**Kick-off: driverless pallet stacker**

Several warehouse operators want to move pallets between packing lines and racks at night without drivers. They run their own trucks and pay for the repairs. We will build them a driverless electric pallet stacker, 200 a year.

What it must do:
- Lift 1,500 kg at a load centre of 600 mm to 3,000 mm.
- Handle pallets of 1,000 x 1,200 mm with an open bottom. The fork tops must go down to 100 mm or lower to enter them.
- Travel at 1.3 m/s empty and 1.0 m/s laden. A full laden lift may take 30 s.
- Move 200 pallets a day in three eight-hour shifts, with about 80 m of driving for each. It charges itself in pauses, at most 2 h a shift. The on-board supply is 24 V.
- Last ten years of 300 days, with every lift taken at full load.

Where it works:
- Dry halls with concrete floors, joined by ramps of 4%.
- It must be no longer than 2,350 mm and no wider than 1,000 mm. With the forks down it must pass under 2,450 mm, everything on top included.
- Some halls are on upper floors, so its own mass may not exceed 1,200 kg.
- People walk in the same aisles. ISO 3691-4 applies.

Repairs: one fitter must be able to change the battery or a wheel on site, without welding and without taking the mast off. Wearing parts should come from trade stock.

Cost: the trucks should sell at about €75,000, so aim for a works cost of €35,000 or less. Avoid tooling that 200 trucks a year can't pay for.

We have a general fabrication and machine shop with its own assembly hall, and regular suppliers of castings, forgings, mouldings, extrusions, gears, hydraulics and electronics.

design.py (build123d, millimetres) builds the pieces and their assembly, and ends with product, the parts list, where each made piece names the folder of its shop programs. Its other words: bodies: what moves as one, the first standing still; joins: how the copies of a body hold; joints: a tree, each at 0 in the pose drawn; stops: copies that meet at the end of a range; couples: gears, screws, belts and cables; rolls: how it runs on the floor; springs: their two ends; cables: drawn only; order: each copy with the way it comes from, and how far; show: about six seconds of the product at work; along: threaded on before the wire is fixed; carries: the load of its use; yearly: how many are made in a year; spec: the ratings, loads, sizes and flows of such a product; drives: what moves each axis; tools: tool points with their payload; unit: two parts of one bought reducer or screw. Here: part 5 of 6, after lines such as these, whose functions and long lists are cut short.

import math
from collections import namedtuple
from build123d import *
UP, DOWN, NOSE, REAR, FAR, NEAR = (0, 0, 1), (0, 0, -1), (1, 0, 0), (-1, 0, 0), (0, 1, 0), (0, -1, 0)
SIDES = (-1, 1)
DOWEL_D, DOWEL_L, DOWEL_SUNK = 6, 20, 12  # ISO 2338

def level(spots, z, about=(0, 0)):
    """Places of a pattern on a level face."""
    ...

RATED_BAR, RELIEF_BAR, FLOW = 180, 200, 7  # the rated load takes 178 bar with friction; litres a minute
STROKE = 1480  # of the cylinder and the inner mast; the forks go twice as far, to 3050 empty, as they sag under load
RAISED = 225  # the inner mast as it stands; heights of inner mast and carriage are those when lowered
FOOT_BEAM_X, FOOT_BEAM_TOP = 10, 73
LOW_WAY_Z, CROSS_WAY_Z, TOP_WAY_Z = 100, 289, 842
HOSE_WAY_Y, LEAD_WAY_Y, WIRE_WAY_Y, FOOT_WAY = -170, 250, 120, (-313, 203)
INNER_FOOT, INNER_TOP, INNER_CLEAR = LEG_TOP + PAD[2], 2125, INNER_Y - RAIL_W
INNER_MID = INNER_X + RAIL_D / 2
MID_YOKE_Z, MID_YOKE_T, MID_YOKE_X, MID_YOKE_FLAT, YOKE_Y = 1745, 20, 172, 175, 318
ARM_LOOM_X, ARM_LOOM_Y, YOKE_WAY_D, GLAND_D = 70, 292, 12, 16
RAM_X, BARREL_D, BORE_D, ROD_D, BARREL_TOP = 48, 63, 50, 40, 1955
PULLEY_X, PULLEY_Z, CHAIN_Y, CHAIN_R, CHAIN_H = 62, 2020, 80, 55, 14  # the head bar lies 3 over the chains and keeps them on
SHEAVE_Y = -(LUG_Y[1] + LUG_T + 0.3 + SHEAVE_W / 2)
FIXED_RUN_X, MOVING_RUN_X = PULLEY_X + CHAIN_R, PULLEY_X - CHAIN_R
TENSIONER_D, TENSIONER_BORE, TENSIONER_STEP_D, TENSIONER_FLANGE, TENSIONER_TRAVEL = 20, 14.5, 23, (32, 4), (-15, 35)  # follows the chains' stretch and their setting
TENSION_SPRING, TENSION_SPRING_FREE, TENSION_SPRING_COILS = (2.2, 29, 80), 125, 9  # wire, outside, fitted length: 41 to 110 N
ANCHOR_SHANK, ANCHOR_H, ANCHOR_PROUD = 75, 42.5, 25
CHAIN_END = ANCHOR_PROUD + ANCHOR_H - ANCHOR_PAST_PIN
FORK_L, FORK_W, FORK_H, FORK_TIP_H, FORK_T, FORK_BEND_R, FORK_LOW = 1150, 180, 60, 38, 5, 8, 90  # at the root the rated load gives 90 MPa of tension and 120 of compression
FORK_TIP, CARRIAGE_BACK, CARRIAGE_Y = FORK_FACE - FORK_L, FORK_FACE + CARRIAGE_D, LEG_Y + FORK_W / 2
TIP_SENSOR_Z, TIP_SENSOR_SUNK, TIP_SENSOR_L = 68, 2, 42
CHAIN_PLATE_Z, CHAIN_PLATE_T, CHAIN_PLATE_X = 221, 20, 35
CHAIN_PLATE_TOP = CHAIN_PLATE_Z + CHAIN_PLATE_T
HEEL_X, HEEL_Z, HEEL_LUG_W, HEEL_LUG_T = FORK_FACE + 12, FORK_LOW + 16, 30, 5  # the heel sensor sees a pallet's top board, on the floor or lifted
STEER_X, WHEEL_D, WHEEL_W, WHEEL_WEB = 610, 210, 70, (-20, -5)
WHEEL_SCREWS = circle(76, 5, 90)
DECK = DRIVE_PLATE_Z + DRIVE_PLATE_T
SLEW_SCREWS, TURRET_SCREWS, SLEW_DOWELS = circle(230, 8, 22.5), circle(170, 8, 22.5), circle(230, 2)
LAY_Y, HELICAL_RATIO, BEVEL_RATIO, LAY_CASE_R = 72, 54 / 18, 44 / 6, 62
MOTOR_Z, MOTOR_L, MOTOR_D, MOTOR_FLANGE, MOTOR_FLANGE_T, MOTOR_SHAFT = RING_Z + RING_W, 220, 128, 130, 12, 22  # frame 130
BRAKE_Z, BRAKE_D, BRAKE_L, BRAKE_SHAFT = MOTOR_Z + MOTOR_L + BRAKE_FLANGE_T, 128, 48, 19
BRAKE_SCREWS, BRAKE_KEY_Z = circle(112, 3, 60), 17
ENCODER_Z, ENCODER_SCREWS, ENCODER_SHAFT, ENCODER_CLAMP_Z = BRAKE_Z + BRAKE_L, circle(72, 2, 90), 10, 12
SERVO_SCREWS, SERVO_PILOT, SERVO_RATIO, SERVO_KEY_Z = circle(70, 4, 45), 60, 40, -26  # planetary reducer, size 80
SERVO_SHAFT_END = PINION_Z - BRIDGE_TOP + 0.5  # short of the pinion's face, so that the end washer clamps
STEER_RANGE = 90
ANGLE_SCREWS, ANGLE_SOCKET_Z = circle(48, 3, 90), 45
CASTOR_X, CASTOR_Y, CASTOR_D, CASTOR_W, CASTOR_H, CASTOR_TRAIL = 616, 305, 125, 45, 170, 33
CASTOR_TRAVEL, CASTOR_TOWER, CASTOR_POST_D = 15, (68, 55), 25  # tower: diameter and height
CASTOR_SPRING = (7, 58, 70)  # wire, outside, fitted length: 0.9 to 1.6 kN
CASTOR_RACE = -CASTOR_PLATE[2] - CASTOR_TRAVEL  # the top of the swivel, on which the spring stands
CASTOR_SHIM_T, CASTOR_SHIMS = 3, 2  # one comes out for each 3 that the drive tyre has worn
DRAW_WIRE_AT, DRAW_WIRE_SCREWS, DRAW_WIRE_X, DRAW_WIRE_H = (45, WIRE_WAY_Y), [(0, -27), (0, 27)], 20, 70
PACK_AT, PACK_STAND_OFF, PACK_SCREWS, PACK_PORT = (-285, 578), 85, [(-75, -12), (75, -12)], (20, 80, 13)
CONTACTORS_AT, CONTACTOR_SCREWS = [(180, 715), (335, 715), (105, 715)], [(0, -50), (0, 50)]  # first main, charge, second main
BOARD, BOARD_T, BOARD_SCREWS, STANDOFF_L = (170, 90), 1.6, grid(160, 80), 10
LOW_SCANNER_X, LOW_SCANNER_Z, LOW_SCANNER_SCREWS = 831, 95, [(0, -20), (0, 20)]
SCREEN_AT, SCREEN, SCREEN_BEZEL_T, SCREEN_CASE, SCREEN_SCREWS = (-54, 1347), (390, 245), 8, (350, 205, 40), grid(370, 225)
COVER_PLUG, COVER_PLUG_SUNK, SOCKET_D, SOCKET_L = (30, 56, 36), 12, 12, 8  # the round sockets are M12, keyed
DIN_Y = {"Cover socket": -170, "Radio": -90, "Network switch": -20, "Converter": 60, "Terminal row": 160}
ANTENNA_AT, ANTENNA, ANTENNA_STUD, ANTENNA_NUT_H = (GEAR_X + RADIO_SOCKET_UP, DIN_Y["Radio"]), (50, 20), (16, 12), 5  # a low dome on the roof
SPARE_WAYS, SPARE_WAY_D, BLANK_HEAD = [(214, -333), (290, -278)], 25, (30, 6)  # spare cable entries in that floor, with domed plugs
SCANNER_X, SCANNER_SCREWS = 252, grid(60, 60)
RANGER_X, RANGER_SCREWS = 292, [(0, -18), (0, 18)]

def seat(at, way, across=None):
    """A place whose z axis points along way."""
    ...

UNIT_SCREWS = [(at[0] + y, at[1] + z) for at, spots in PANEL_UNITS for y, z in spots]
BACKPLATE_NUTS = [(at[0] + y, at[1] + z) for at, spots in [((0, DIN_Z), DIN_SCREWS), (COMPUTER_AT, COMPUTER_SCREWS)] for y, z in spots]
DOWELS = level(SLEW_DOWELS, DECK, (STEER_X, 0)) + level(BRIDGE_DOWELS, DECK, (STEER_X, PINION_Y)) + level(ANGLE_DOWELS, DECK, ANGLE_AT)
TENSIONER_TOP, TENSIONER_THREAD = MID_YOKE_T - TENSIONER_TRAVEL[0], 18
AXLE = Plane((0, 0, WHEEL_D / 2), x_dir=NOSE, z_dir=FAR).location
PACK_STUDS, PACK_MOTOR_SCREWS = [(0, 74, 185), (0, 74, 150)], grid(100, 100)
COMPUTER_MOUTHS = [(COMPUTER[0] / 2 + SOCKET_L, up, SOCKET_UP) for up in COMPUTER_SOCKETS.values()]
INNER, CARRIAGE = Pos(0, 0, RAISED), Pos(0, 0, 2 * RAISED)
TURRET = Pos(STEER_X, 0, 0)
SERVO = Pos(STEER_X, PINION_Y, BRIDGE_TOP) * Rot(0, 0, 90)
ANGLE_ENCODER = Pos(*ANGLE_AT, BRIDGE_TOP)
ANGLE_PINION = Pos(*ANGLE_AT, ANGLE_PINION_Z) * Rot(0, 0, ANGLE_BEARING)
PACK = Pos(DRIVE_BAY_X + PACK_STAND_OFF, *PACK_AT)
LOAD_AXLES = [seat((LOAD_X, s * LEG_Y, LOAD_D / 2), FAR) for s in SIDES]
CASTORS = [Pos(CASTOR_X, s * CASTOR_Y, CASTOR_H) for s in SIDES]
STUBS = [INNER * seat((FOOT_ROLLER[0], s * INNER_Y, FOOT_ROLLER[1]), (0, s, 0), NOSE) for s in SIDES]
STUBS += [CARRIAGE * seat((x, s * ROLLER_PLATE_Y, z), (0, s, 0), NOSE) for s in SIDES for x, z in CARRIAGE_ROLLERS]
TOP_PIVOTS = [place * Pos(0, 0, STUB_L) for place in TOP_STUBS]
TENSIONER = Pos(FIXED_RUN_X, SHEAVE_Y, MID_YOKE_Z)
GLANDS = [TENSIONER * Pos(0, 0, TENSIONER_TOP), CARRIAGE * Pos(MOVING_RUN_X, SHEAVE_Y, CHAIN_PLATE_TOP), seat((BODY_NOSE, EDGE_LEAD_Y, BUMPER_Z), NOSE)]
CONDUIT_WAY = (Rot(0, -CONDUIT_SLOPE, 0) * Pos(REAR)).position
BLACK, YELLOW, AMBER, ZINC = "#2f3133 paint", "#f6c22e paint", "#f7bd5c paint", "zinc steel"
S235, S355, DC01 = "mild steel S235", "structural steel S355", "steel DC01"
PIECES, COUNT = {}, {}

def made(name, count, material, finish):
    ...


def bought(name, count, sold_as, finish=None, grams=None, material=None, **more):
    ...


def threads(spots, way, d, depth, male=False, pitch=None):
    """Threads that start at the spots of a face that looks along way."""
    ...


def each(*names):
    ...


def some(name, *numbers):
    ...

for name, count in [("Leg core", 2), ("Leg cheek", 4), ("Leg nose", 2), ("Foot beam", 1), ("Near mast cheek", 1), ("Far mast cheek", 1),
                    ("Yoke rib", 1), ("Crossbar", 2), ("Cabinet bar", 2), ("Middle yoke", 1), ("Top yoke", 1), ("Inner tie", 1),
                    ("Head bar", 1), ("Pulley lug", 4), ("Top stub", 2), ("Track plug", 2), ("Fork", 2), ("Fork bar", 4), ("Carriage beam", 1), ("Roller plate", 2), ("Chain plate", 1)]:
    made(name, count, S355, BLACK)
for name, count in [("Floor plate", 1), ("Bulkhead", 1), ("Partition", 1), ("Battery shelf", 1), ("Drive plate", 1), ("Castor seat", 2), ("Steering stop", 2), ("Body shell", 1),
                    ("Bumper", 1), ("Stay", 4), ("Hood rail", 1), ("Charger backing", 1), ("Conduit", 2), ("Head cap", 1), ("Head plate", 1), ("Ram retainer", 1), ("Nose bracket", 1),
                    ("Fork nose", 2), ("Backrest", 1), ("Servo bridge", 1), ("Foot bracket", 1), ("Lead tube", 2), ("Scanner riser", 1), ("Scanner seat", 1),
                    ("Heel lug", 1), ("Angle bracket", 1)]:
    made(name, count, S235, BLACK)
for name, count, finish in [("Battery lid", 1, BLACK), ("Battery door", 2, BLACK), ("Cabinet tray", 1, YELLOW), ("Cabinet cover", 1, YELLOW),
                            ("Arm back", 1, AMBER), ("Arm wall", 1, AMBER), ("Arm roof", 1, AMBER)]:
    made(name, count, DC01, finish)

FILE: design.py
for name, count in [("Load pin", 2), ("Pulley pin", 1), ("Long pulley pin", 1), ("Ring gear", 1), ("Steering pinion", 1)]:
    made(name, count, "alloy steel 42CrMo4", "blackened steel")
for name, count in [("Load spacer", 4), ("Pulley spacer", 4), ("Cable tensioner", 1)]:
    made(name, count, "free-cutting steel 11SMnPb30", "blackened steel")
for name in ("Near outer rail", "Far outer rail", "Near inner rail", "Far inner rail"):
    made(name, 1, "mast steel 25MnV", BLACK)  # for the 815 MPa under the carriage rollers
made("Guide bar", 2, "wear steel 450 HB", BLACK)  # a weldable low-carbon grade, hard as sold, for the 1060 MPa under the small top roller
for name, count in [("Chain pulley", 2), ("Angle pinion", 1)]:
    made(name, count, "steel C45", "blackened steel")
for name, count in [("Cable sheave", 1), ("Back shoe", 2), ("Battery runner", 2)]:
    made(name, count, "acetal (POM)", "#232426 plastic")
for name, count in [("Mast shim", 2), ("Castor shim", 2 * CASTOR_SHIMS)]:
    made(name, count, "galvanised steel DX51D", ZINC)
made("Tension spring", 1, "spring steel", "blackened steel")
made("Hood", 1, "ABS", "#f8c72a plastic")
made("Mast pad", 2, "rubber NBR", "black rubber")
made("Power panel", 1, "aluminium 5052-H32", "aluminium")
made("Backplate", 1, "galvanised steel DX51D", ZINC)
made("IO board", 2, "FR4", "#1d6b3a plastic")
made("Charger block", 1, "acetal (POM)", "#2f9a58 plastic")
made("Charge contact", 2, "copper", "copper")
made("Pilot contact", 2, "copper", "copper")
made("Charge strap", 1, "copper", "copper")
PIECES["Cable tensioner"]["threads"] = threads([(0, 0, TENSIONER_TOP)], UP, GLAND_D, TENSIONER_THREAD)
PIECES["Fork nose"]["threads"] = threads([(FORK_TIP, 0, TIP_SENSOR_Z - FORK_LOW)], REAR, 12, FORK_T, pitch=1)
PIECES["Heel lug"]["threads"] = threads([(0, 0, 0)], REAR, 12, HEEL_LUG_T, pitch=1)

for name, count, size in [
        ("Hood screw", 2, "ISO7380 M6x12"), ("Lid screw", 4, "ISO7380 M6x10"), ("Door screw", 8, "ISO7380 M6x10"), ("Load pin screw", 4, "ISO4026 M5x20"), ("Castor screw", 8, "ISO4762 M10x25"),
        ("Slewing screw", 8, "ISO4762 M10x35"), ("Wheel screw", 5, "ISO4762 M10x25"), ("Turret screw", 8, "ISO4762 M10x70"), ("Motor screw", 4, "ISO4762 M8x30"), ("Brake screw", 3, "ISO4762 M6x65"),
        ("Encoder screw", 2, "ISO4762 M4x10"), ("Bridge screw", 4, "ISO4762 M8x20"), ("Servo screw", 4, "ISO4762 M5x16"), ("Pinion screw", 1, "ISO4762 M6x12"), ("Switch screw", 6, "ISO4762 M4x35"),
        ("Foot bracket screw", 2, "ISO7380 M6x16"), ("Stop nut", 2, "ISO4032 M10"), ("Pulley pin screw", 4, "ISO4026 M6x20"), ("Retainer screw", 2, "ISO4762 M10x25"),
        ("Cylinder screw", 2, "ISO4762 M10x30"), ("Rod screw", 1, "ISO4762 M10x30"), ("Anchor check nut", 4, "ISO4035 M12"), ("Anchor nut", 4, "ISO4032 M12"), ("Anchor lock nut", 4, "ISO4035 M12"),
        ("Draw-wire screw", 2, "ISO4762 M5x16"), ("Wire screw", 1, "ISO4762 M4x8"), ("Pallet sensor screw", 2, "ISO4762 M4x30"), ("Splitter screw", 4, "ISO4762 M3x6"),
        ("Foot switch screw", 2, "ISO4762 M4x30"), ("Backplate nut", len(BACKPLATE_NUTS), "CLINCH M5"), ("Encoder hub screw", 1, "ISO4026 M3x4"),
        ("Battery screw", 4, "ISO4762 M8x25"), ("Pack screw", 2, "ISO4762 M10x20"), ("Pack motor screw", 4, "ISO4762 M6x20"), ("Panel screw", 4, "ISO4762 M8x20"),
        ("Unit screw", len(UNIT_SCREWS), "ISO4762 M5x14"),
        ("Board screw", 8, "ISO4762 M3x6"), ("Contact screw", 6, "ISO4762 M6x25"), ("Charger screw", 4, "ISO4762 M5x25"), ("Nose bracket screw", 2, "ISO7380 M5x10"),
        ("Low scanner screw", 2, "ISO4762 M4x10"), ("Clinch nut", 6, "CLINCH M4"), ("Cabinet screw", 4, "ISO7380 M8x16"), ("DIN rail screw", 2, "ISO7380 M5x6"),
        ("Computer screw", 4, "ISO4762 M5x12"), ("Cover screw", 4, "ISO7380 M4x8"), ("Screen screw", 4, "ISO4762 M4x8"), ("Arm screw", 2, "ISO7380 M8x16"),
        ("Arm cover screw", 2, "ISO7380 M4x8"), ("Scanner screw", 4, "ISO4762 M4x16"), ("Obstacle sensor screw", 2, "ISO7380 M4x10"),
        ("Runner screw", 4, "ISO10642 M4x12"), ("Shoe screw", 4, "ISO7380 M6x25"), ("Shoe washer", 4, "ISO7089 M6"), ("Dowel", len(DOWELS), f"ISO2338 {DOWEL_D}x{DOWEL_L}"),
        ("Strap nut", 1, "CLINCH M6"), ("Strap washer", 1, "ISO7089 M6"), ("Strap screw", 1, "ISO4762 M6x10"), ("Dock switch screw", 2, "ISO4762 M4x20"),
        ("Angle bracket screw", 2, "ISO4762 M8x20"), ("Angle encoder screw", 3, "ISO4762 M4x10"), ("Angle pinion screw", 1, "ISO4026 M4x8")]:
    bought(name, count, size, "blackened steel" if name.endswith("nut") and name.startswith(("Stop", "Anchor")) else ZINC if "screw" in name else None)
bought("Carriage stop", 2, "ISO7380 M10x25", "blackened steel")

STEEL, DARK, GREY = "steel", "#1c1d1f plastic", "#9aa0a6 plastic"
ORIGIN, M22 = [(0, 0, 0)], {"d": 22, "pitch": 1.5}
bought("Mast screw", 8, "socket button screw M12 x 35, class 10.9", "blackened steel", 40, STEEL, threads=threads(ORIGIN, UP, 12, 35, male=True))
bought("Mast washer", 8, "hardened washer 13 x 35 x 5, DIN 6340", "blackened steel", 32, STEEL)
bought("Mast dowel", 4, "hardened dowel pin 16 m6 x 32 with a puller's thread, ISO 8735", "blackened steel", 43, STEEL)
bought("Key", 3, "parallel key 6 x 6 x 28 with round ends, DIN 6885", STEEL, 8, "steel C45")
bought("Pulley circlip", 2, "bore circlip DIN 472 62 x 2", "blackened steel", 11, "spring steel", flexible=True)
bought("Pin circlip", 2, "shaft circlip DIN 471 25 x 1.2", "blackened steel", 2, "spring steel", flexible=True)
bought("Standoff", 8, "hexagon standoff M3 x 10, male and female", "brass", 2, "brass C360", threads=threads(ORIGIN, UP, 3, 6, male=True) + threads([(0, 0, STANDOFF_L)], UP, 3, 7))
bought("Safety edge", 1, "self-adhesive safety edge 25 x 15, 8k2, with its lead, cut to 2100", "#2f3338 plastic", 380, "rubber EPDM")
bought("Conduit bush", 4, "ribbed end bush for conduit 22 x 2", DARK, 1, "LDPE", flexible=True)
bought("Hood washer", 2, "large washer 6.4 x 18 x 1.6, ISO 7093", ZINC, 2.8, STEEL)
bought("Pinion washer", 1, "penny washer 6.4 x 25 x 1.6", ZINC, 5.8, STEEL)
bought("Contact washer", 4, "ISO7089 M6")
bought("Contact sleeve", 6, "spacer sleeve 6.4 x 10 x 15", "brass", 5.9, "brass C360")
bought("Cabinet grommet", 4, "push-in grommet, hole 16, bore 9, for sheet of 2", "black rubber", 1.6, "rubber", flexible=True)
bought("Lead grommet", 3, "push-in grommet, hole 14, bore 9, for sheet of 3", "black rubber", 1.3, "rubber", flexible=True)
bought("Wall grommet", 4, "push-in grommet, hole 24, bore 14, for plate of 12", "black rubber", 7, "rubber", flexible=True)
bought("Hose grommet", 1, "push-in grommet, hole 32, bore 26, for plate of 12", "black rubber", 7, "rubber", flexible=True)
bought("Partition grommet", 2, "push-in grommet, hole 32, bore 26, for plate of 10", "black rubber", 6, "rubber", flexible=True)
bought("Edge trim", 2, "rubber edge trim for plate of 10, cut to 350", "black rubber", 12, "rubber", flexible=True)
bought("Floor vent", 1, "snap-in vent grille 40 x 100, for sheet of 2", "#e4ddd0 plastic", 8, "PA6", flexible=True)
bought("Hole plug", len(SPARE_WAYS), "hole plug 25 mm, domed head 30, panel 0.8 to 3.2", "#e4ddd0 plastic", 3, "PA6", flexible=True)
bought("Cable gland", len(GLANDS), "gland M16 x 1.5 with long thread and strain relief, for 5 to 10", "chrome", 60, "brass C360", threads=threads(ORIGIN, UP, GLAND_D, 15, male=True))
bought("Load roller", 2, "Vulkollan polyurethane load roller 85 x 85 on a steel hub, seats 52, 1000 kg", "#cfc9a8 plastic", 1150, "polyurethane on steel")
for name, grams in [("Load bearing inner", 60), ("Load bearing outer", 120)]:
    bought(name, 4, "double-row ball bearing 3205-2RS, 25 x 52 x 20.6", STEEL, grams, "bearing steel 100Cr6")
# The castors give way, so the drive wheel keeps 3 kN or more over a dip, or wear, of 15
for name, finish, grams, material in [("Castor plate", ZINC, 1300, STEEL), ("Castor post", STEEL, 530, STEEL), ("Castor spring", "blackened steel", 290, "spring steel"),
                                      ("Castor fork", ZINC, 900, STEEL), ("Castor wheel", "#1f2b20 plastic", 1500, STEEL)]:
    bought(name, 2, f"sprung stabiliser castor, preload 0.9 kN, 46 N/mm, travel {CASTOR_TRAVEL}, top plate 130 x 110, 125 x 45 polyurethane, 450 kg", finish, grams, material)
for names, count, size, masses in [(("Roller stub", "Mast roller hub", "Mast roller"), 6, "4.055, 70.1 x 44, pivot 35", (280, 130, 390)),
                                   (("Top pivot", "Top roller hub", "Top roller"), 2, "4.053, 52.5 x 33, pivot 30", (120, 80, 130))]:
    bought(names[0], count, f"weld-on pivot for combined mast roller {size}", BLACK, masses[0], S355)
    for name, grams in zip(names[1:], masses[1:]):
        bought(name, count, f"sealed combined mast bearing {size}, with shimmed side-thrust roller", STEEL, grams, "bearing steel 100Cr6")
for name, grams in [("Pulley bearing inner", 100), ("Pulley bearing outer", 190)]:
    bought(name, 2, "double-row ball bearing 3206-2RS, 30 x 62 x 23.8", STEEL, grams, "bearing steel 100Cr6")
for name, grams in [("Slewing inner ring", 3800), ("Slewing outer ring", 4000)]:
    bought(name, 1, "sealed four-point slewing bearing 140 x 255 x 32, with a dowel hole and a dowel slot", STEEL, grams, "alloy steel 42CrMo4")
GEARBOX = "helical and spiral bevel wheel gearbox 22:1, 400 N m, greased"
bought("Gearbox housing", 1, GEARBOX, "#565b61 paint", 13000, "cast iron", threads=threads(level(TURRET_SCREWS, DECK), UP, 10, 20))
bought("Gearbox input", 1, GEARBOX, STEEL, 700, STEEL)
bought("Gearbox lay shaft", 1, GEARBOX, STEEL, 1450, STEEL)
bought("Gearbox output", 1, GEARBOX, STEEL, 3000, STEEL, threads=threads(level(WHEEL_SCREWS, WHEEL_WEB[1]), DOWN, 10, 13))
bought("Gearbox taper bearing", 2, GEARBOX, "chrome", 230, STEEL)
bought("Gearbox lip seal", 1, GEARBOX, "black rubber", 25, "rubber NBR")
DRIVE_WHEEL = "polyurethane drive wheel 210 x 70, five holes, 1000 kg"
bought("Drive wheel hub", 1, DRIVE_WHEEL, "#565b61 paint", 4200, "cast iron")
bought("Drive wheel tyre", 1, DRIVE_WHEEL, "#7a2a20 plastic", 1200, "polyurethane")
MOTOR = "brushless traction motor 24 V 1.5 kW, 3000 rpm, 4.8 N m, peak 12 N m, with Hall sensors and temperature sensor"
bought("Traction motor", 1, MOTOR, "aluminium", 3500, "aluminium", threads=threads(level(BRAKE_SCREWS, MOTOR_L), UP, 6, 15))
bought("Traction stator", 1, MOTOR, "copper", 5500, "copper and electrical steel")
bought("Traction rotor", 1, MOTOR, STEEL, 3900, STEEL)
BRAKE = "spring-applied brake 16 N m, 24 V 30 W, bore 19, on a steel flange"
bought("Brake flange", 1, BRAKE, STEEL, 550, STEEL)
bought("Brake body", 1, BRAKE, ZINC, 2350, STEEL, threads=threads(level(ENCODER_SCREWS, BRAKE_L), UP, 4, 10))
bought("Brake disc", 1, BRAKE, "blackened steel", 300, STEEL)
for name, finish, grams in [("Encoder body", DARK, 220), ("Encoder hub", STEEL, 30)]:
    bought(name, 1, "hollow-shaft safety encoder 58 mm, bore 10, two separate outputs of 1024 pulses, PL d, 24 V", finish, grams, "aluminium")
PIECES["Encoder hub"]["threads"] = threads([(9.2, 0, ENCODER_CLAMP_Z)], NOSE, 3, 4.2)
SERVO_UNIT = "servo motor 24 V 400 W, 3000 rpm, absolute encoder, with planetary reducer 40:1"
bought("Steering reducer", 1, SERVO_UNIT, "aluminium", 1500, STEEL, threads=threads(level(SERVO_SCREWS, 0), DOWN, 5, 12))
bought("Steering output", 1, SERVO_UNIT, STEEL, 1000, STEEL, threads=threads([(0, 0, SERVO_SHAFT_END)], DOWN, 6, 16))
bought("Steering motor", 1, SERVO_UNIT, "black paint", 1200, "aluminium")
bought("Steering rotor", 1, SERVO_UNIT, STEEL, 450, STEEL)
for name, finish, grams, material in [("Angle encoder", "aluminium", 330, "aluminium"), ("Angle shaft", STEEL, 60, STEEL)]:
    bought(name, 1, "absolute multi-turn safety encoder 58 mm, clamping flange, shaft 10 with a flat, two channels, PL d, 24 V", finish, grams, material)
PIECES["Angle encoder"]["threads"] = threads(level(ANGLE_SCREWS, 0), DOWN, 4, 8)
RAM = f"single-acting hydraulic cylinder {BORE_D}/{ROD_D} x {STROKE}, 250 bar, with hose-burst valve"
bought("Cylinder barrel", 1, RAM, BLACK, 18700, STEEL)
bought("Cylinder rod", 1, RAM, "chrome", 20700, STEEL, threads=threads([(0, 0, INNER_TOP - 1)], UP, 10, 26))
bought("Chain anchor", 4, "anchor bolt M12 with pin for leaf chain BL534", "blackened steel", 190, STEEL, threads=threads([(0, 0, ANCHOR_PROUD)], UP, 12, ANCHOR_SHANK, male=True))
for name, finish, grams, material in [("Pack valve block", "aluminium", 4650, "aluminium"), ("Pack motor", "black paint", 10500, STEEL), ("Pack tank", "#e6e2d0 plastic", 5600, "HDPE")]:
    bought(name, 1, f"hydraulic power pack 24 V 2.5 kW, {FLOW} l/min at {RATED_BAR} bar, relief at {RELIEF_BAR}, 7 l tank, with check and proportional lowering valves", finish, grams, material)
PIECES["Pack valve block"]["threads"] = threads(level(PACK_MOTOR_SCREWS, 28), UP, 6, 14)
bought("Tank clamp", 1, "worm-drive hose clamp 100 to 120, band 9", ZINC, 35, STEEL)
bought("Battery", 1, "lithium iron phosphate battery 24 V 200 Ah, 400 A peak, for charging at 160 A, in a steel case, with protection board and thermistors", "#35506e paint", 60000, STEEL)
bought("Battery plug", 1, "keyed battery plug 350 A", "#b8281e plastic", 330, "PC")
bought("Traction controller", 1, "traction motor controller 24 V 200 A, CAN, with precharge and safe torque off", "#2a4f8f plastic", 1900, "aluminium")
bought("Pump controller", 1, "pump motor controller 24 V 200 A, CAN, proportional valve output, with precharge and safe torque off", "#2a4f8f plastic", 1200, "aluminium")
bought("Steering drive", 1, "servo drive 24 V 20 A, peak 60 A, CAN, with precharge and safe torque off", DARK, 450, "aluminium")
bought("Contactor", len(CONTACTORS_AT), "contactor 300 A, breaking 1500 A, with mirror contact, coil 24 V 8 W", DARK, 700, "PA6-GF30")
bought("Main fuse", 1, "fuse 250 A in its holder", "#8a3a22 plastic", 180, "PA6-GF30")
bought("Distributor", 1, "terminal block with fuse 10 A for the controls, fuse 40 A for the steering and CAN terminals", GREY, 140, "PA6")
bought("Limit switch", 4, "inductive proximity switch 24 V, range 10 mm, two safe outputs", DARK, 70, "PBT-GF30")
bought("Dock switch", 1, "coded magnetic safety switch 24 V, two channels, range 60 mm", DARK, 60, "PBT-GF30")
bought("Draw-wire encoder", 1, "draw-wire encoder 3.2 m, absolute, CAN, 24 V", "aluminium", 450, "aluminium")
bought("Sensor splitter", 2, "splitter box for sensors and lamps, four M8 sockets", "#d9a420 plastic", 50, "PBT-GF30")
bought("Pallet sensor", 1, "photoelectric sensor 24 V, side-looking", "#b9bcb8 plastic", 45, "PBT-GF30")
for name, count, kind in [("Tip sensor", 2, ""), ("Heel sensor", 1, ", with background suppression at 25 mm")]:
    bought(name, count, f"photoelectric sensor M12 x 1, 24 V{kind}", "chrome", 25, "brass C360", threads=threads(ORIGIN, UP, 12, 36, male=True, pitch=1))
    bought(f"{name} nut", count, "sensor lock nut M12 x 1", "chrome", 4, "brass C360", threads=threads([(0, 0, 4)], UP, 12, 4, pitch=1))
LOW_SCANNER, SCANNER = "safety laser scanner 270 degrees, 24 V 4 W, with switched fields", "navigation laser scanner 360 degrees, 24 V 10 W, Ethernet"
bought("Low scanner", 1, LOW_SCANNER, "#4a8fd0 paint", 200, "aluminium", threads=threads(level(LOW_SCANNER_SCREWS, 0), DOWN, 4, 9))
bought("Low scanner hood", 1, LOW_SCANNER, DARK, 50, "PC")
bought("Scanner base", 1, SCANNER, "#6f7f8f paint", 600, "aluminium", threads=threads(level(SCANNER_SCREWS, 0), DOWN, 4, 9))
bought("Scanner window", 1, SCANNER, "#5a2438 plastic", 120, "PC")
bought("Scanner cap", 1, SCANNER, "#454a58 plastic", 60, "PC")
bought("Obstacle sensor", 1, "time-of-flight obstacle sensor 24 V 3 W", DARK, 150, "PC", threads=threads(level(RANGER_SCREWS, 0), DOWN, 4, 9))
for colour, finish in [("Clear", "#8d9296 plastic"), ("Green", "#bff2dc plastic")]:
    sold_as = f"LED signal lamp with buzzer, {colour.lower()}, 24 V 3 W, M22 foot"
    bought(f"{colour} lamp", 1, sold_as, "#7d847f plastic", 80, "PC", threads=threads(ORIGIN, UP, depth=16, male=True, **M22))
    bought(f"{colour} lens", 1, sold_as, finish, 25, "PC")
bought("Lamp nut", 2, "hexagon nut M22 x 1.5, thin", DARK, 4, "PA6", threads=threads([(0, 0, 6)], UP, depth=6, **M22))
SCREEN_UNIT = "touchscreen monitor 15.6 inch, 24 V 15 W"
bought("Screen", 1, SCREEN_UNIT, DARK, 2700, "aluminium", threads=threads(level(SCREEN_SCREWS, 0), DOWN, 4, SCREEN_BEZEL_T - 1))
bought("Screen glass", 1, SCREEN_UNIT, "#2c3834 plastic", 350, "glass")
for name, count, sold_as, finish in [("Key switch", 1, "key switch head 22 mm, two positions", DARK), ("Push button", 2, "push button head 22 mm, momentary", DARK),
                                     ("Stop button", 2, "emergency stop head 22 mm, 40 mm mushroom, twist release", "#c8322a plastic")]:
    bought(name, count, sold_as, finish, 30, "PA6", threads=threads(ORIGIN, UP, depth=18, male=True, **M22))
bought("Key legend", 1, "legend ring 50 for 22 mm controls", "#b5d943 plastic", 2, "PC")
bought("Stop legend", 2, "legend ring 60 for 22 mm controls", "#d6e63c plastic", 3, "PC")
bought("Contact block", 5, "ring nut with two contact blocks 24 V 10 A, for 22 mm controls", GREY, 35, "PA6", threads=threads(ORIGIN, DOWN, depth=18, **M22))
bought("DIN rail", 1, "top-hat rail 35 x 7.5 x 480", ZINC, 160, STEEL)
bought("Safety relay", 1, "programmable safety relay 24 V, PL e, 20 inputs, 12 safe outputs of 2 A, with speed and angle monitor", "#e5c21c plastic", 450, "PA6")
bought("Cover socket", 1, "keyed socket, 16 poles, with terminals, rail clip", GREY, 130, "PA6")
bought("Cover plug", 1, "keyed plug, 16 poles, with cord grip", DARK, 70, "PA6")
bought("Network switch", 1, "Ethernet switch, five ports, 24 V 3 W, rail clip", "#44505c paint", 350, "aluminium")
bought("Radio", 1, "wireless network client 24 V 5 W, RP-SMA socket, rail clip", "#dcdcd6 plastic", 300, "PC")
bought("Antenna", 1, "dome antenna 2.4 and 5 GHz, stud M16 x 1.5, with coaxial lead and RP-SMA plug", DARK, 70, "ASA", threads=threads(ORIGIN, UP, *ANTENNA_STUD, male=True))
bought("Antenna nut", 1, "lock nut M16 x 1.5, thin", "chrome", 9, "brass C360", threads=threads([(0, 0, ANTENNA_NUT_H)], UP, ANTENNA_STUD[0], ANTENNA_NUT_H))
bought("Converter", 1, "isolated converter 24 V to 24 V, 120 W, rail clip", "aluminium", 520, "aluminium")
bought("Terminal row", 1, "row of 18 two-level terminals 2.5 mm2, rail clip", GREY, 240, "PA6")
bought("Computer", 1, "fanless navigation computer 24 V 30 W, CAN and Ethernet", "aluminium", 1700, "aluminium", threads=threads(COMPUTER_MOUTHS, NOSE, SOCKET_D, SOCKET_L + 2, pitch=1))
bought("Computer plug", len(COMPUTER_MOUTHS), "circular cable plug M12, straight, coded for its socket", DARK, 23, "PA6", threads=threads(ORIGIN, UP, SOCKET_D, SOCKET_L, male=True, pitch=1))

# What moves

BODIES = {
    "frame": ["Bulkhead-1"],
    "turret": each("Slewing inner ring", "Gearbox housing", "Gearbox taper bearing", "Gearbox lip seal", "Ring gear", "Turret screw", "Traction motor", "Traction stator", "Motor screw",
                   "Brake flange", "Brake body", "Brake screw", "Encoder body", "Encoder screw"),
    "drive wheel": each("Gearbox output", "Drive wheel hub", "Drive wheel tyre", "Wheel screw"),
    "lay shaft": each("Gearbox lay shaft"),
    "traction rotor": each("Traction rotor", "Gearbox input", "Brake disc", "Encoder hub", "Encoder hub screw") + some("Key", 1, 2),
    "pinion": each("Steering output", "Steering pinion", "Pinion washer", "Pinion screw") + ["Key-3"],
    "steering rotor": each("Steering rotor"),
    "inner mast": each("Near inner rail", "Far inner rail", "Guide bar", "Track plug", "Inner tie", "Head bar", "Head cap", "Head plate", "Pulley lug", "Carriage stop", "Stop nut", "Pulley bearing inner",
                       "Pulley spacer", "Long pulley pin", "Pulley pin", "Pulley pin screw", "Pin circlip", "Cylinder rod", "Rod screw") + some("Roller stub", 1, 2) + some("Mast roller hub", 1, 2),
    "tensioner": ["Cable tensioner-1", "Cable gland-1"],
    "carriage": each("Fork", "Fork bar", "Fork nose", "Lead tube", "Carriage beam", "Backrest", "Roller plate", "Chain plate", "Wire screw", "Tip sensor", "Tip sensor nut", "Pallet sensor", "Pallet sensor screw")
    + each("Heel lug", "Heel sensor", "Heel sensor nut") + ["Sensor splitter-1", "Cable gland-2"] + some("Splitter screw", 1, 2) + some("Roller stub", 3, 4, 5, 6) + some("Mast roller hub", 3, 4, 5, 6)
    + [copy for name in ("Chain anchor", "Anchor check nut", "Anchor nut", "Anchor lock nut") for copy in some(name, 3, 4)],
}
JOINTS = []


def hinge(name, on, place, copies=None, moves=None, **more):
    """A hinge about a place's z axis."""
    if copies:
        BODIES[name] = copies
    JOINTS.append({"name": name, "type": "hinge", "on": on, "moves": moves or name, "at": [round(v, 3) for v in place.position], "axis": [round(v, 6) for v in place.z_axis.direction], **more})


def slide(name, on, moves, at, span, **more):
    """An upright slide."""
    JOINTS.append({"name": name, "type": "slide", "on": on, "moves": moves, "at": list(at), "axis": UP, "range": list(span), **more})


LIFT_RANGE = [-RAISED, STROKE - RAISED]
hinge("steering", "frame", TURRET * Pos(0, 0, DECK), moves="turret", range=[-STEER_RANGE, STEER_RANGE])
hinge("traction", "turret", TURRET * AXLE, moves="drive wheel")
hinge("lay shaft", "turret", TURRET * Pos(0, LAY_Y, 200))
hinge("traction rotor", "turret", TURRET * Pos(0, 0, MOTOR_Z))
hinge("pinion", "frame", SERVO)
hinge("steering rotor", "frame", SERVO)
hinge("angle pinion", "frame", ANGLE_ENCODER, each("Angle shaft", "Angle pinion", "Angle pinion screw"))
slide("lift", "frame", "inner mast", (RAM_X, 0, BARREL_TOP), LIFT_RANGE)
slide("carriage", "inner mast", "carriage", (INNER_MID, 0, CHAIN_PLATE_Z + 2 * RAISED), LIFT_RANGE)
slide("tensioner", "frame", "tensioner", TENSIONER.position, TENSIONER_TRAVEL, holds_by="load")  # the cable's pull holds it against its spring
STOPS = [{"joint": "lift", "at": at, "between": ["Cylinder rod-1", "Cylinder barrel-1"]} for at in LIFT_RANGE]
STOPS += [{"joint": "tensioner", "at": at, "between": [copy, "Middle yoke-1"]} for at, copy in zip(TENSIONER_TRAVEL, ("Cable gland-1", "Cable tensioner-1"))]

on_axis = lambda place, z: list((place * Pos(0, 0, z)).position)
SPRINGS = [{"copy": "Tension spring-1", "from": ["tensioner", on_axis(TENSIONER, -TENSION_SPRING[2])], "to": ["frame", on_axis(TENSIONER, 0)]}]
hinge("cable sheave", "inner mast", INNER * seat((PULLEY_X, SHEAVE_Y, PULLEY_Z), FAR), each("Cable sheave"))
for k, side in enumerate(("near", "far")):
    hinge(f"{side} pulley", "inner mast", INNER * seat((PULLEY_X, SIDES[k] * CHAIN_Y, PULLEY_Z), FAR), [f"{name}-{k + 1}" for name in ("Chain pulley", "Pulley bearing outer", "Pulley circlip")])
    hinge(f"{side} load roller", "frame", LOAD_AXLES[k], some("Load roller", k + 1) + some("Load bearing outer", 2 * k + 1, 2 * k + 2))
    post = f"{side} castor post"
    BODIES[post] = some("Castor post", k + 1)
    slide(post, "frame", post, CASTORS[k].position, (0, CASTOR_TRAVEL))
    STOPS += [{"joint": post, "at": at, "between": [f"Castor post-{k + 1}", f"Castor plate-{k + 1}"]} for at in (0, CASTOR_TRAVEL)]
    SPRINGS.append({"copy": f"Castor spring-{k + 1}", "from": [post, on_axis(CASTORS[k], CASTOR_RACE)], "to": ["frame", on_axis(CASTORS[k], CASTOR_RACE + CASTOR_SPRING[2])]})
    hinge(f"{side} castor", post, CASTORS[k] * Pos(0, 0, CASTOR_RACE), some("Castor fork", k + 1))
    hinge(f"{side} castor wheel", f"{side} castor", CASTORS[k] * seat((-CASTOR_TRAIL, 0, CASTOR_D / 2 - CASTOR_H), FAR), some("Castor wheel", k + 1))
    hinge(f"{side} top roller", "frame", TOP_PIVOTS[k], some("Top roller", k + 1))
    hinge(f"{side} foot roller", "inner mast", STUBS[k], some("Mast roller", k + 1))
    hinge(f"{side} lower carriage roller", "carriage", STUBS[2 * k + 2], some("Mast roller", 2 * k + 3))
    hinge(f"{side} upper carriage roller", "carriage", STUBS[2 * k + 3], some("Mast roller", 2 * k + 4))

# What holds the pieces of each body together

JOINS = []


def join(kind, a, *others):
    JOINS.extend([a, b, kind] for b in others)


# Welds are MAG fillets of 5, and of 4 on the guide bars; the arm's cover and the lead tubes are TIG welded.
# The rails' mast steel has more carbon than S355 and can crack beside a cold weld: they are preheated as the mill prescribes, and welded with low-hydrogen wire.
# The middle yoke holds the chains: across each outer rail's nose flange it has fillets of 10 above and below, joined round the flange's tip by one of 5, and crack tested.
# Those flanges are in tension under load: the toes of the middle yoke's, crossbars' and cabinet bars' welds across them are ground smooth.
# The fork bars are welded right through to the beam from both sides, tested by ultrasound and dressed; then each deck is welded through from above and sealed from below.
# Each mast cheek is welded right through to its leg from the bevelled side, ground flush beside the rail, and backed by a fillet outside and round its toe.
# That weld is built out past the toe; plate and weld are then ground lengthwise to the run-out's arc until no weld toe is left, and crack tested.
# The legs' long seams run past the toe without a stop, and are ground flush.
# Set screws, the mast's screws and dowels, and the screws of the drive unit go in with threadlocker.
for k, side in enumerate(("Near", "Far")):
    n, cheeks, bars = k + 1, some("Leg cheek", 2 * k + 1, 2 * k + 2), some("Fork bar", 2 * k + 1, 2 * k + 2)
    join("weld", f"Leg core-{n}", *cheeks, "Bulkhead-1", "Partition-1")
    join("weld", f"Leg nose-{n}", *cheeks)
    join("weld", cheeks[1 - k], "Foot beam-1", "Floor plate-1")
    join("weld", f"{side} mast cheek-1", f"Leg core-{n}", cheeks[k], "Bulkhead-1")
    for holder in ("mast cheek", "outer rail"):
        join("press", f"{side} {holder}-1", *some("Mast dowel", 2 * k + 1, 2 * k + 2))
    join("weld", "Drive plate-1", f"Castor seat-{n}", f"Steering stop-{n}", f"Stay-{n + 2}")
    join("weld", f"Stay-{n}", "Body shell-1", "Bumper-1")
    join("weld", f"{side} outer rail-1", *each("Crossbar", "Cabinet bar", "Middle yoke", "Top yoke"), f"Conduit-{n}", f"Top stub-{n}")
    join("weld", f"{side} inner rail-1", *each("Inner tie", "Head bar", "Head cap"), f"Guide bar-{n}", f"Roller stub-{n}", f"Track plug-{n}")
    join("weld", f"Fork-{n}", *bars, f"Fork nose-{n}", f"Lead tube-{n}")
    join("weld", "Carriage beam-1", f"Fork-{n}", *bars)
    join("weld", f"Top stub-{n}", f"Top pivot-{n}")
    join("weld", f"Roller plate-{n}", "Carriage beam-1", "Chain plate-1", "Backrest-1", *some("Roller stub", 2 * k + 3, 2 * k + 4))
    join("glue", f"Mast pad-{n}", f"Leg core-{n}")
    join("press", f"Conduit-{n}", *some("Conduit bush", n, n + 2))
    join("press", f"Load roller-{n}", *some("Load bearing outer", 2 * k + 1, 2 * k + 2))
    join("press", f"Top pivot-{n}", f"Top roller hub-{n}")
    join("press", f"Pulley bearing inner-{n}", *some("Pulley spacer", 2 * k + 1, 2 * k + 2))
    join("press", f"Chain pulley-{n}", f"Pulley bearing outer-{n}")
    join("snap", f"Pulley circlip-{n}", f"Chain pulley-{n}")
join("weld", "Bulkhead-1", *each("Foot beam", "Floor plate", "Battery shelf", "Body shell"))
join("weld", "Partition-1", *each("Floor plate", "Battery shelf", "Drive plate", "Hood rail", "Body shell"))
join("weld", "Body shell-1", *each("Drive plate", "Bumper", "Charger backing"))
join("weld", "Head bar-1", *each("Pulley lug", "Head cap", "Head plate"))
join("weld", "Carriage beam-1", *each("Backrest", "Chain plate", "Heel lug"))
join("weld", "Middle yoke-1", "Yoke rib-1")
join("weld", "Scanner riser-1", "Top yoke-1", "Scanner seat-1")
join("weld", "Arm wall-1", "Arm roof-1")
for hub, pin in zip(each("Mast roller hub"), each("Roller stub")):
    join("press", hub, pin)
for ring, bush in zip(each("Load bearing inner"), each("Load spacer")):
    join("press", ring, bush)
join("glue", "Safety edge-1", "Bumper-1")
join("press", "Drive plate-1", *each("Dowel"))
join("press", "Charge strap-1", "Strap nut-1")
join("snap", "Pin circlip-1", "Long pulley pin-1")
join("snap", "Pin circlip-2", "Pulley pin-1")
join("press", "Traction rotor-1", "Key-1", "Key-2")
join("press", "Steering output-1", "Key-3")
join("press", "Cabinet tray-1", *some("Clinch nut", 1, 2, 3, 4))
join("press", "Arm back-1", *some("Clinch nut", 5, 6))
join("press", "Backplate-1", *each("Backplate nut"))
join("snap", "Bulkhead-1", *each("Wall grommet", "Hose grommet"))
join("snap", "Partition-1", *each("Edge trim", "Partition grommet"))
join("snap", "Cabinet tray-1", *each("Cabinet grommet", "Floor vent", "Hole plug"))
join("snap", "Arm back-1", *some("Lead grommet", 1, 2))
join("snap", "Nose bracket-1", "Lead grommet-3")
join("press", "Pack valve block-1", "Pack tank-1")  # over an O-ring on the spigot
join("clamp", "Tank clamp-1", "Pack tank-1")
for holder, pushed_in in [("Battery-1", "Battery plug-1"), ("Cover socket-1", "Cover plug-1")]:
    join("press", holder, pushed_in)  # it is held by the springs of its contacts
for window, case in [("Clear lens", "Clear lamp"), ("Green lens", "Green lamp"), ("Scanner window", "Scanner base"), ("Scanner window", "Scanner cap"), ("Low scanner hood", "Low scanner"),
                     ("Screen glass", "Screen")]:
    join("glue", f"{window}-1", f"{case}-1")  # as bought
join("clamp", "DIN rail-1", *each(*DIN_Y))

# Order of assembly


def put(copies, way=None, travel=None):
    copies = [copies] if isinstance(copies, str) else copies
    return [{"put": copies, "from": list(way), "travel": travel} if way else {"put": copies}]


def led(copies, *path):
    return [{"put": [copies] if isinstance(copies, str) else copies, "path": [list(move) for move in path]}]


def screws(name, way, travel=80):
    return put(each(name), way, travel)


def sided(name, travel=80, sign=1):
    """The near half of the copies comes from the near side, the other from the far side; the other way round with sign -1."""
    copies = each(name)
    half = len(copies) // 2
    return put(copies[:half], (0, -sign, 0), travel) + put(copies[half:], (0, sign, 0), travel)


def group(name, *steps):
    return [{"group": name, "steps": [step for part in steps for step in part]}]


def rollers(hub, ring, numbers, way):
    return [step for k in numbers for step in put([f"{hub}-{k}", f"{ring}-{k}"], way, 60)]


def leg(k):
    return group(f"leg {k}", put(f"Leg core-{k}"), put(f"Leg cheek-{2 * k - 1}", NEAR, 30), put(f"Leg cheek-{2 * k}", FAR, 30), put(f"Leg nose-{k}", UP, 60))


def fork(k):
    return group(f"fork {k}", put(f"Fork-{k}"), put(f"Fork nose-{k}", DOWN, 70), put(f"Lead tube-{k}", DOWN, 70))


def inner_rail(k, side, out):
    return group(f"inner rail {k}", put(f"{side} inner rail-1"), put(f"Guide bar-{k}", out, 80), put(f"Roller stub-{k}", out, 60), put(f"Track plug-{k}", [-v for v in out], 60))


def load_roller(k):
    bearing = lambda n, way: put([f"Load bearing inner-{n}", f"Load bearing outer-{n}"], way, 30) + put(f"Load spacer-{n}", way, 30)
    return group(f"load roller {k}", put(f"Load roller-{k}"), bearing(2 * k - 1, NEAR), bearing(2 * k, FAR)) + put(f"@load roller {k}", UP, 120)


def pulley(k, out, inward):
    return group(f"pulley {k}", put(f"Chain pulley-{k}"), put([f"Pulley bearing inner-{k}", f"Pulley bearing outer-{k}"], out, 50), put(f"Pulley circlip-{k}", out, 30),
                 put(f"Pulley spacer-{2 * k}", out, 30), put(f"Pulley spacer-{2 * k - 1}", inward, 30))


ORDER = sum([
    leg(1), leg(2),
    group("drive deck", put("Drive plate-1"), put(each("Castor seat", "Steering stop"), DOWN, 120)),
    put("Foot beam-1"), put("@leg 1", NEAR, 200), put("@leg 2", FAR, 200), put("Floor plate-1", UP, 100), put("Bulkhead-1", UP, 100), put("Partition-1", NOSE, 100),
    put("Battery shelf-1", UP, 600), put(each("Near mast cheek", "Far mast cheek"), REAR, 250), put("@drive deck", NOSE, 100), put("Hood rail-1", NOSE, 100),
    put("Body shell-1", NOSE, 700), put(some("Stay", 3, 4), UP, 650), put("Bumper-1", NOSE, 700), put(some("Stay", 1, 2), DOWN, 60), put("Charger backing-1", NOSE, 80),
    screws("Safety edge", NOSE, 750), led("Cable gland-3", (20, 0, 0), (0, 0, 60)), screws("Mast pad", UP), put(each("Wall grommet", "Hose grommet"), REAR, 30),
    put(each("Edge trim", "Partition grommet"), NOSE, 30), screws("Battery runner", UP, 600), screws("Runner screw", UP),
    load_roller(1), load_roller(2), sided("Load pin", 130), screws("Load pin screw", UP),
    *[put(some("Castor shim", k, k + CASTOR_SHIMS), DOWN, 200) for k in range(CASTOR_SHIMS, 0, -1)],
    *[put([f"{name}-{k}" for name in ("Castor plate", "Castor post", "Castor spring", "Castor fork", "Castor wheel")], DOWN, 260) for k in (1, 2)], screws("Castor screw", DOWN, 180),
    led("Dock switch-1", (-10, 0, 0), (0, 0, -100)), led(each("Dock switch screw"), (-30, 0, 0), (0, 0, -100)), put(some("Limit switch", 1, 2), DOWN, 260), put(some("Switch screw", 1, 2, 3, 4), DOWN, 260),

    screws("Dowel", UP, 40), led(each("Slewing outer ring", "Slewing inner ring"), (0, 0, 100), (400, 0, 0)), screws("Slewing screw", UP),
    group("gearbox", put(each("Gearbox housing", "Gearbox input", "Gearbox lay shaft", "Gearbox output", "Gearbox taper bearing", "Gearbox lip seal")),
          put(each("Drive wheel hub", "Drive wheel tyre"), NEAR, 150), screws("Wheel screw", NEAR)),
    put("@gearbox", DOWN, 340), led("Ring gear-1", (0, 0, 60), (400, 0, 0)), screws("Turret screw", UP, 100),
    group("power panel", put("Power panel-1"), put(each("Traction controller", "Pump controller", "Steering drive", "Contactor", "Main fuse", "Distributor", "Safety relay"), NOSE, 80), screws("Unit screw", NOSE),
          put(some("Standoff", 1, 2, 3, 4), NOSE, 80), put("IO board-1", NOSE, 80), put(some("Board screw", 1, 2, 3, 4), NOSE, 80)),
    put("@power panel", NOSE, 450), screws("Panel screw", NOSE),
    group("motor", put(each("Traction motor", "Traction stator", "Traction rotor")), put(some("Key", 1, 2), NOSE, 110)),
    put("@motor", UP, 650), screws("Motor screw", UP, 320), put(each("Brake flange", "Brake body", "Brake disc"), UP, 360), screws("Brake screw", UP, 100),
    put(each("Encoder body", "Encoder hub"), UP, 320), screws("Encoder screw", UP), screws("Encoder hub screw", NOSE, 200),
    group("steering gear", put("Servo bridge-1"), put(each("Steering reducer", "Steering output", "Steering motor", "Steering rotor"), UP, 80), screws("Servo screw", DOWN),
          put("Key-3", FAR, 60), put("Steering pinion-1", DOWN, 90), screws("Pinion washer", DOWN), screws("Pinion screw", DOWN)),
    led("@steering gear", (0, 0, 60), (400, 0, 0)), led(each("Bridge screw"), (0, 0, 100), (0, 110, 0), (400, 0, 0)),
    group("angle encoder", put("Angle bracket-1"), put(each("Angle encoder", "Angle shaft"), UP, 50), screws("Angle encoder screw", DOWN), put("Angle pinion-1", DOWN, 80),
          screws("Angle pinion screw", ANGLE_PINION.x_axis.direction, 50)),
    led("@angle encoder", (0, 0, 120), (200, 0, 0)), screws("Angle bracket screw", UP, 200),

    group("tensioner", put("Cable tensioner-1"), put("Tension spring-1", UP, 130)),
    group("outer mast", put("Near outer rail-1"), put("Crossbar-1", NOSE, 100), put("Far outer rail-1", REAR, 100), sided("Top stub", 60, -1), sided("Top pivot", 60, -1),
          put(["Crossbar-2", *each("Cabinet bar")], NOSE, 100),
          put(each("Middle yoke", "Top yoke"), NOSE, 160), put("Yoke rib-1", NOSE, 60), put("Scanner riser-1", UP, 40), put("Scanner seat-1", UP, 40), sided("Conduit"),
          put(some("Conduit bush", 1, 2), CONDUIT_WAY, 20), put(some("Conduit bush", 3, 4), UP, 20),
          led("@tensioner", (0, 0, -45), (150, 0, 0)), put("Cable gland-1", UP, 60), rollers("Top roller hub", "Top roller", [1], FAR), rollers("Top roller hub", "Top roller", [2], NEAR)),
    group("head", put("Head bar-1"), put(some("Pulley lug", 1, 3), DOWN, 60), put(some("Pulley lug", 2, 4), DOWN, 60), put("Head plate-1", REAR, 40)),
    inner_rail(1, "Near", NEAR), inner_rail(2, "Far", FAR),
    group("inner mast", put("@head"), put("@inner rail 1", NEAR, 80), put("@inner rail 2", FAR, 80), put("Inner tie-1", NOSE, 60), put("Head cap-1", UP, 40),
          rollers("Mast roller hub", "Mast roller", [1], NEAR), rollers("Mast roller hub", "Mast roller", [2], FAR)),
    fork(1), fork(2),
    group("carriage", put("Carriage beam-1"), *[put(bar, REAR, 80) for bar in each("Fork bar")], *[led(f"@fork {k}", (-60, 0, 0), (0, 0, 100)) for k in (1, 2)],
          put("Heel lug-1", REAR, 40), put("Backrest-1", UP, 450), put("Chain plate-1", NOSE, 100), screws("Roller plate", NOSE, 130),
          put(some("Roller stub", 3, 4), NEAR, 200), put(some("Roller stub", 5, 6), FAR, 200), rollers("Mast roller hub", "Mast roller", [3, 4], NEAR),
          rollers("Mast roller hub", "Mast roller", [5, 6], FAR), screws("Tip sensor", REAR), led(each("Tip sensor nut"), (60, 0, 0), (0, 0, -70)), put("Pallet sensor-1", NEAR, 40),
          screws("Pallet sensor screw", NEAR), put("Sensor splitter-1", NOSE, 130), put(some("Splitter screw", 1, 2), NOSE, 130), screws("Wire screw", DOWN),
          put("Heel sensor-1", REAR, 60), screws("Heel sensor nut", NOSE, 160), put("Cable gland-2", UP, 60)),
    pulley(1, NEAR, FAR), pulley(2, FAR, NEAR),
    group("mast", put("@outer mast"), put("@inner mast", DOWN, 2400), put("@carriage", DOWN, 1100), put("@pulley 1", NOSE, 260), put("@pulley 2", NOSE, 260),
          led("Long pulley pin-1", (0, 90, 0), (200, 0, 0)), led("Pulley pin-1", (0, -75, 0), (200, 0, 0)), screws("Pulley pin screw", NOSE),
          led("Cable sheave-1", (0, -30, 0), (260, 0, 0)), led("Pin circlip-1", (0, -15, 0), (200, 0, 0)), led("Pin circlip-2", (0, 15, 0), (200, 0, 0)),
          screws("Back shoe", NOSE, 100), screws("Shoe washer", UP, 20), screws("Shoe screw", UP, 40),
          *[led(f"Carriage stop-{k + 1}", (0, 0, -80), (0, -s * 32, 0), (-120, 0, 0)) for k, s in enumerate(SIDES)], screws("Stop nut", UP),
          led("Ram retainer-1", (0, 0, -10), (260, 0, 0)), screws("Retainer screw", DOWN, 40), put(each("Cylinder barrel", "Cylinder rod"), DOWN, 2400), screws("Rod screw", UP),
          *[group(f"anchor {k}", put(f"Chain anchor-{k}"), put(f"Anchor check nut-{k}", DOWN, 70))
            + led(f"@anchor {k}", (0, 0, 90 if k < 3 else 70), (200 if k < 3 else -200, 0, 0)) for k in (1, 2, 3, 4)],
          screws("Anchor nut", DOWN, 45), screws("Anchor lock nut", DOWN, 30), led("Limit switch-3", (0, 0, -5), (150, 0, 0)), put(some("Switch screw", 5, 6), DOWN, 60)),
    put("Draw-wire encoder-1", UP, 100), screws("Draw-wire screw", UP),
    put("@mast", UP, 900), *[led(f"Mast shim-{k + 1}", (-70, 0, 0), (0, 0, 80), (0, s * 200, 0)) for k, s in enumerate(SIDES)],
    sided("Mast washer"), sided("Mast screw"), sided("Mast dowel"), screws("Cylinder screw", UP),
    put("Foot bracket-1", NEAR, 150), screws("Foot bracket screw", NEAR), put("Limit switch-4", NEAR, 150), screws("Foot switch screw", NEAR),

    # The power pack is bought complete; these two groups are its maker's steps
    group("tank", put("Pack tank-1"), put("Tank clamp-1", UP, 20)),
    group("power pack", put(each("Pack valve block", "Pack motor")), screws("Pack motor screw", UP, 200), put("@tank", DOWN, 260)),
    put("@power pack", NOSE, 450), screws("Pack screw", NOSE),
    put("Battery-1", NEAR, 800), screws("Battery screw", UP), put("Battery plug-1", UP, 350),

    group("strap", put("Charge strap-1"), put("Strap nut-1", NOSE, 20)),
    group("charger", put("Charger block-1"), put(each("Charge contact", "Pilot contact"), NOSE, 30), screws("Contact sleeve", REAR), put("@strap", REAR, 40),
          put(each("Contact washer", "Strap washer"), REAR, 80), put(each("Contact screw", "Strap screw"), REAR, 80)),
    put("@charger", NOSE, 80), screws("Charger screw", NOSE),
    group("low scanner", put("Nose bracket-1"), put("Lead grommet-3", NOSE, 20), put(each("Low scanner", "Low scanner hood"), UP, 60), screws("Low scanner screw", DOWN)),
    put("@low scanner", NOSE, 100), screws("Nose bracket screw", NOSE),

    group("tray", put("Cabinet tray-1"), put(some("Clinch nut", 1, 2), FAR, 20), put(some("Clinch nut", 3, 4), NEAR, 20),
          put(some("Cabinet grommet", 1, 2), REAR, 20), put(some("Cabinet grommet", 3, 4), UP, 20), put(each("Floor vent", "Hole plug"), DOWN, 20),
          put("Antenna-1", UP, 30), screws("Antenna nut", DOWN, 30)),
    led("@tray", (0, 0, 70), (300, 0, 0)),
    group("backplate", put("Backplate-1"), screws("Backplate nut", REAR, 30), put("DIN rail-1", NOSE, 30), screws("DIN rail screw", NOSE),
          put("Network switch-1", NEAR, 300), put("Radio-1", NEAR, 300), put("Cover socket-1", NEAR, 300),
          put("Converter-1", FAR, 300), put("Terminal row-1", FAR, 300), put("Computer-1", NOSE, 120), screws("Computer screw", NOSE), put(some("Standoff", 5, 6, 7, 8), NOSE, 120),
          put("IO board-2", NOSE, 120), put(some("Board screw", 5, 6, 7, 8), NOSE, 120)),
    put("@backplate", NOSE, 220), screws("Cabinet screw", NOSE), led(each("Computer plug"), (0, 20, 0), (160, 0, 0)),
    group("cover", put("Cabinet cover-1"), put(each("Screen", "Screen glass"), NOSE, 60), screws("Screen screw", REAR), put("Key legend-1", NOSE, 30), put(each("Key switch", "Push button"), NOSE, 40),
          sided("Stop legend", 30), sided("Stop button", 40), put(some("Contact block", 1, 2, 3), REAR, 200), led("Contact block-4", (0, 30, 0), (-150, 0, 0)),
          led("Contact block-5", (0, -30, 0), (-150, 0, 0))),
    put("Cover plug-1", NOSE, 120), put("@cover", NOSE, 220), sided("Cover screw"),

    put(each("Scanner base", "Scanner window", "Scanner cap"), UP, 40), screws("Scanner screw", DOWN, 110),
    group("arm back", put("Arm back-1"), put("Clinch nut-5", FAR, 20), put("Clinch nut-6", NEAR, 20), put(some("Lead grommet", 1, 2), DOWN, 20), put("Sensor splitter-2", UP, 120),
          put(some("Splitter screw", 3, 4), UP, 120), put("Obstacle sensor-1", UP, 120), screws("Obstacle sensor screw", DOWN)),
    led("@arm back", (25, 0, 0), (0, 0, -10), (140, 0, 0)), screws("Arm screw", NOSE, 160), put(each("Clear lamp", "Clear lens"), DOWN, 60), put(each("Green lamp", "Green lens"), DOWN, 60),
    screws("Lamp nut", UP, 120),
    group("arm cover", put("Arm wall-1"), put("Arm roof-1", UP, 40)),
    put("@arm cover", NOSE, 160), sided("Arm cover screw"),

    led("Hood-1", (0, 0, 95), (420, 0, 0)), screws("Hood washer", UP), screws("Hood screw", UP), led("Battery lid-1", (0, 0, 60), (500, 0, 0)), sided("Lid screw"),
    sided("Battery door"), sided("Door screw"),
], [])


# Supply
#   24 V heavy rail, 29.2 V at the end of a charge: battery, 200 Ah; plug 350 A, fuse 250 A, two main contactors of 300 A in series; 50 mm2, good for 285 A (MAIN).
#   The truck only creeps while it lifts, so the rail carries 105 A in travel, 240 A at the most when pulling away, and 220 A for the 25 s of a lift.
#   The three drives precharge from the control rail before the contactors close.
#     traction motor, 75 A, peak 190 A: traction controller 200 A, three phases of 35 mm2 (HEAVY) in a loop over the steering axis; Hall sensors and encoder have a lead each
#     pump motor, 150 A: pump controller 200 A, two leads of 35 mm2
#     steering servo, 20 A, peak 40 A: fuse 40 A in the distributor, servo drive, 4 mm2; its encoder has a lead of its own; steering switches: the drive's inputs
#     charging, 160 A: contacts on the nose, two leads of 35 mm2, good for 225 A, charge contactor, fuse
#   24 V control rail, 10 A: fuse 10 A in the distributor, far loom, key switch, and back to the distributor; it feeds the drives' logic, the safety relay and both boards.
#     The boards' outputs switch +24 V to loads that return to 0 V.
#     panel's board: output 1 asks the safety relay for power, output 2 holds the charge contactor, 0.35 A; inputs 1 and 2 are the pilot contacts, 3 is the relay's state
#     cabinet's board: outputs 1 and 2 are the lamps, 0.13 A each; inputs 1 to 7 are start button, top switch, obstacle sensor, both tip sensors, pallet sensor and heel sensor,
#       each on its own core. The forks lift a pallet only once the heel sensor reports it home, and the truck then keeps to 1.2 m/s; the sensor on the backrest reports a tall load.
#   24 V isolated rail, 5 A: converter. Computer, screen, network switch, radio and navigation scanner, 63 W in all. A coaxial lead joins the radio to the antenna on the roof.
#   CAN, one bus, ended on the two boards: computer, cabinet's board, terminal row, a screened pair in the far loom, distributor, traction controller, pump controller,
#     servo drive, panel's board; battery and height encoder hang on that board's two plugs.
# Stop, in two channels throughout, to ISO 3691-4
#   Inputs of the safety relay: both stop buttons and the reset button (the lowest on the cover) by the cover's plug and the near loom; safety edge; low scanner;
#     the traction encoder's second output; angle encoder; dock switch; foot switch; the mirror contacts of both main contactors, which must be shut before either closes again.
#   Its safe outputs: the coil of each main contactor, 0.35 A, with a fast clamp; torque off on all three drives; brake, 1.3 A; lowering valve, 1 A; the scanner's field.
#     Brake and valve get their current through these outputs alone: the controllers only ask for the one and meter the other.
#   A stop button, the safety edge, overspeed or a fault drops all of them until the reset button is pressed and let go.
#   The scanner takes off torque, brake and valve, leaves the contactors shut, and lets the truck go on 2 s after its field is clear.
#   The relay picks the field by the measured speed and steering angle: 1.3 m at 1.5 m/s, 0.2 m at 0.3 m/s and at rest, bent and widened toward the turn.
#   No scanner sees the flanks, so it holds speed x sin(angle) to 0.25 m/s: 1.5 m/s within 9 degrees, 0.5 at 30, 0.25 at 90. No corner then swings out faster than 0.3 m/s,
#     and the lamps' buzzers sound. Forks first, or with the carriage above the foot switch, it allows 0.3 m/s.
#   It takes the docking field, which leaves out the charger, only while the dock switch reads the charger's floor strip, under 0.1 m/s and within 3 degrees of straight.

# Lugs, ties and most small plugs on the cables are left out
CABLES = []
MAIN, HEAVY, LOOM, SCREEN_LEAD, LEAD, WIRE, THIN, HOSE_D = 12, 10, 8, 6, 5, 4, 3, 16  # diameters
HOSE_BEND, HOSE_REACH = 90, 185  # hose EN 857 2SC DN8, 350 bar, least radius 85; it leaves the pack straight for its ferrule
YELLOW_LEAD = "#d9b81c plastic"  # the leads of the stop circuit
RED, BLUE, ORANGE, SHEATH, PALE = "#b8281e plastic", "#23386e plastic", "#e0701c plastic", "black rubber", "#a9adb0 plastic"


def cable(d, finish, *route, bend=None):
    """A cable through the corners of its route, each bent to three diameters or to its pulley; a body's name holds for the corners after it."""
    body, corners = "frame", []
    for step in route:
        if isinstance(step, str):
            body = step
        else:
            corners.append((body, Vector(step)))
    ways = [(b - a).normalized() for (_, a), (_, b) in zip(corners, corners[1:])]
    points = [(*corners[0], ways[0])]
    for (body, corner), before, after in zip(corners[1:], ways, ways[1:]):
        lead = (CHAIN_R if body == "inner mast" else bend or 3.1 * d) * math.tan(math.radians(before.get_angle(after)) / 2)
        points += [(body, corner - before * lead, before), (body, corner + after * lead, after)]
    points.append((*corners[-1], ways[-1]))
    points = [point for point, last in zip(points, [None, *points]) if not last or (point[1] - last[1]).length > 0.5]
    CABLES.append({"d": d, "finish": finish, "through": [[body, [round(v, 1) for v in at], [round(v, 3) for v in way]] for body, at, way in points]})


def over_pulley(y, fixed, moving, start="frame"):
    """From the outer mast over the inner mast's head to the carriage."""
    top = PULLEY_Z + RAISED + CHAIN_R
    return [start, (FIXED_RUN_X, y, fixed), "inner mast", (FIXED_RUN_X, y, top), (MOVING_RUN_X, y, top), "carriage", (MOVING_RUN_X, y, moving + 2 * RAISED)]


def bridge(start, end, z):
    """Between two terminals that look the same way, up or down, by the level z."""
    return [start, (*start[:2], z), (*end[:2], z), end]


def stud(at, spot):
    return (HEAVY_X, at[0] + spot[0], at[1] + spot[1])


def at_board(x, at, spot, d=WIRE):
    """The last two corners of a lead that ends in a board's terminal."""
    y, z, face = at[0] + spot[0], at[1] + spot[1], x + STANDOFF_L + BOARD_T
    return [(face + 3.5 * d, y, z), (face, y, z)]


for s in SIDES:
    cable(CHAIN_H, "blackened steel", *over_pulley(s * CHAIN_Y, MID_YOKE_Z + MID_YOKE_T + CHAIN_END, CHAIN_PLATE_TOP + CHAIN_END))
PORT = (PACK * Pos(*PACK_PORT)).position
cable(HOSE_D, SHEATH, PORT, (PORT.X, PORT.Y + HOSE_REACH, PORT.Z), (PORT.X, HOSE_WAY_Y, CROSS_WAY_Z), (350, HOSE_WAY_Y, CROSS_WAY_Z), (260, 0, LOW_WAY_Z),
      (RAM_X + BARREL_D / 2 + 22, 0, LOW_WAY_Z), bend=HOSE_BEND)
cable(1, "chrome", (DRAW_WIRE_X, DRAW_WIRE_AT[1], FOOT_BEAM_TOP + DRAW_WIRE_H), "carriage", (DRAW_WIRE_X, DRAW_WIRE_AT[1], CHAIN_PLATE_Z + 2 * RAISED - 4))
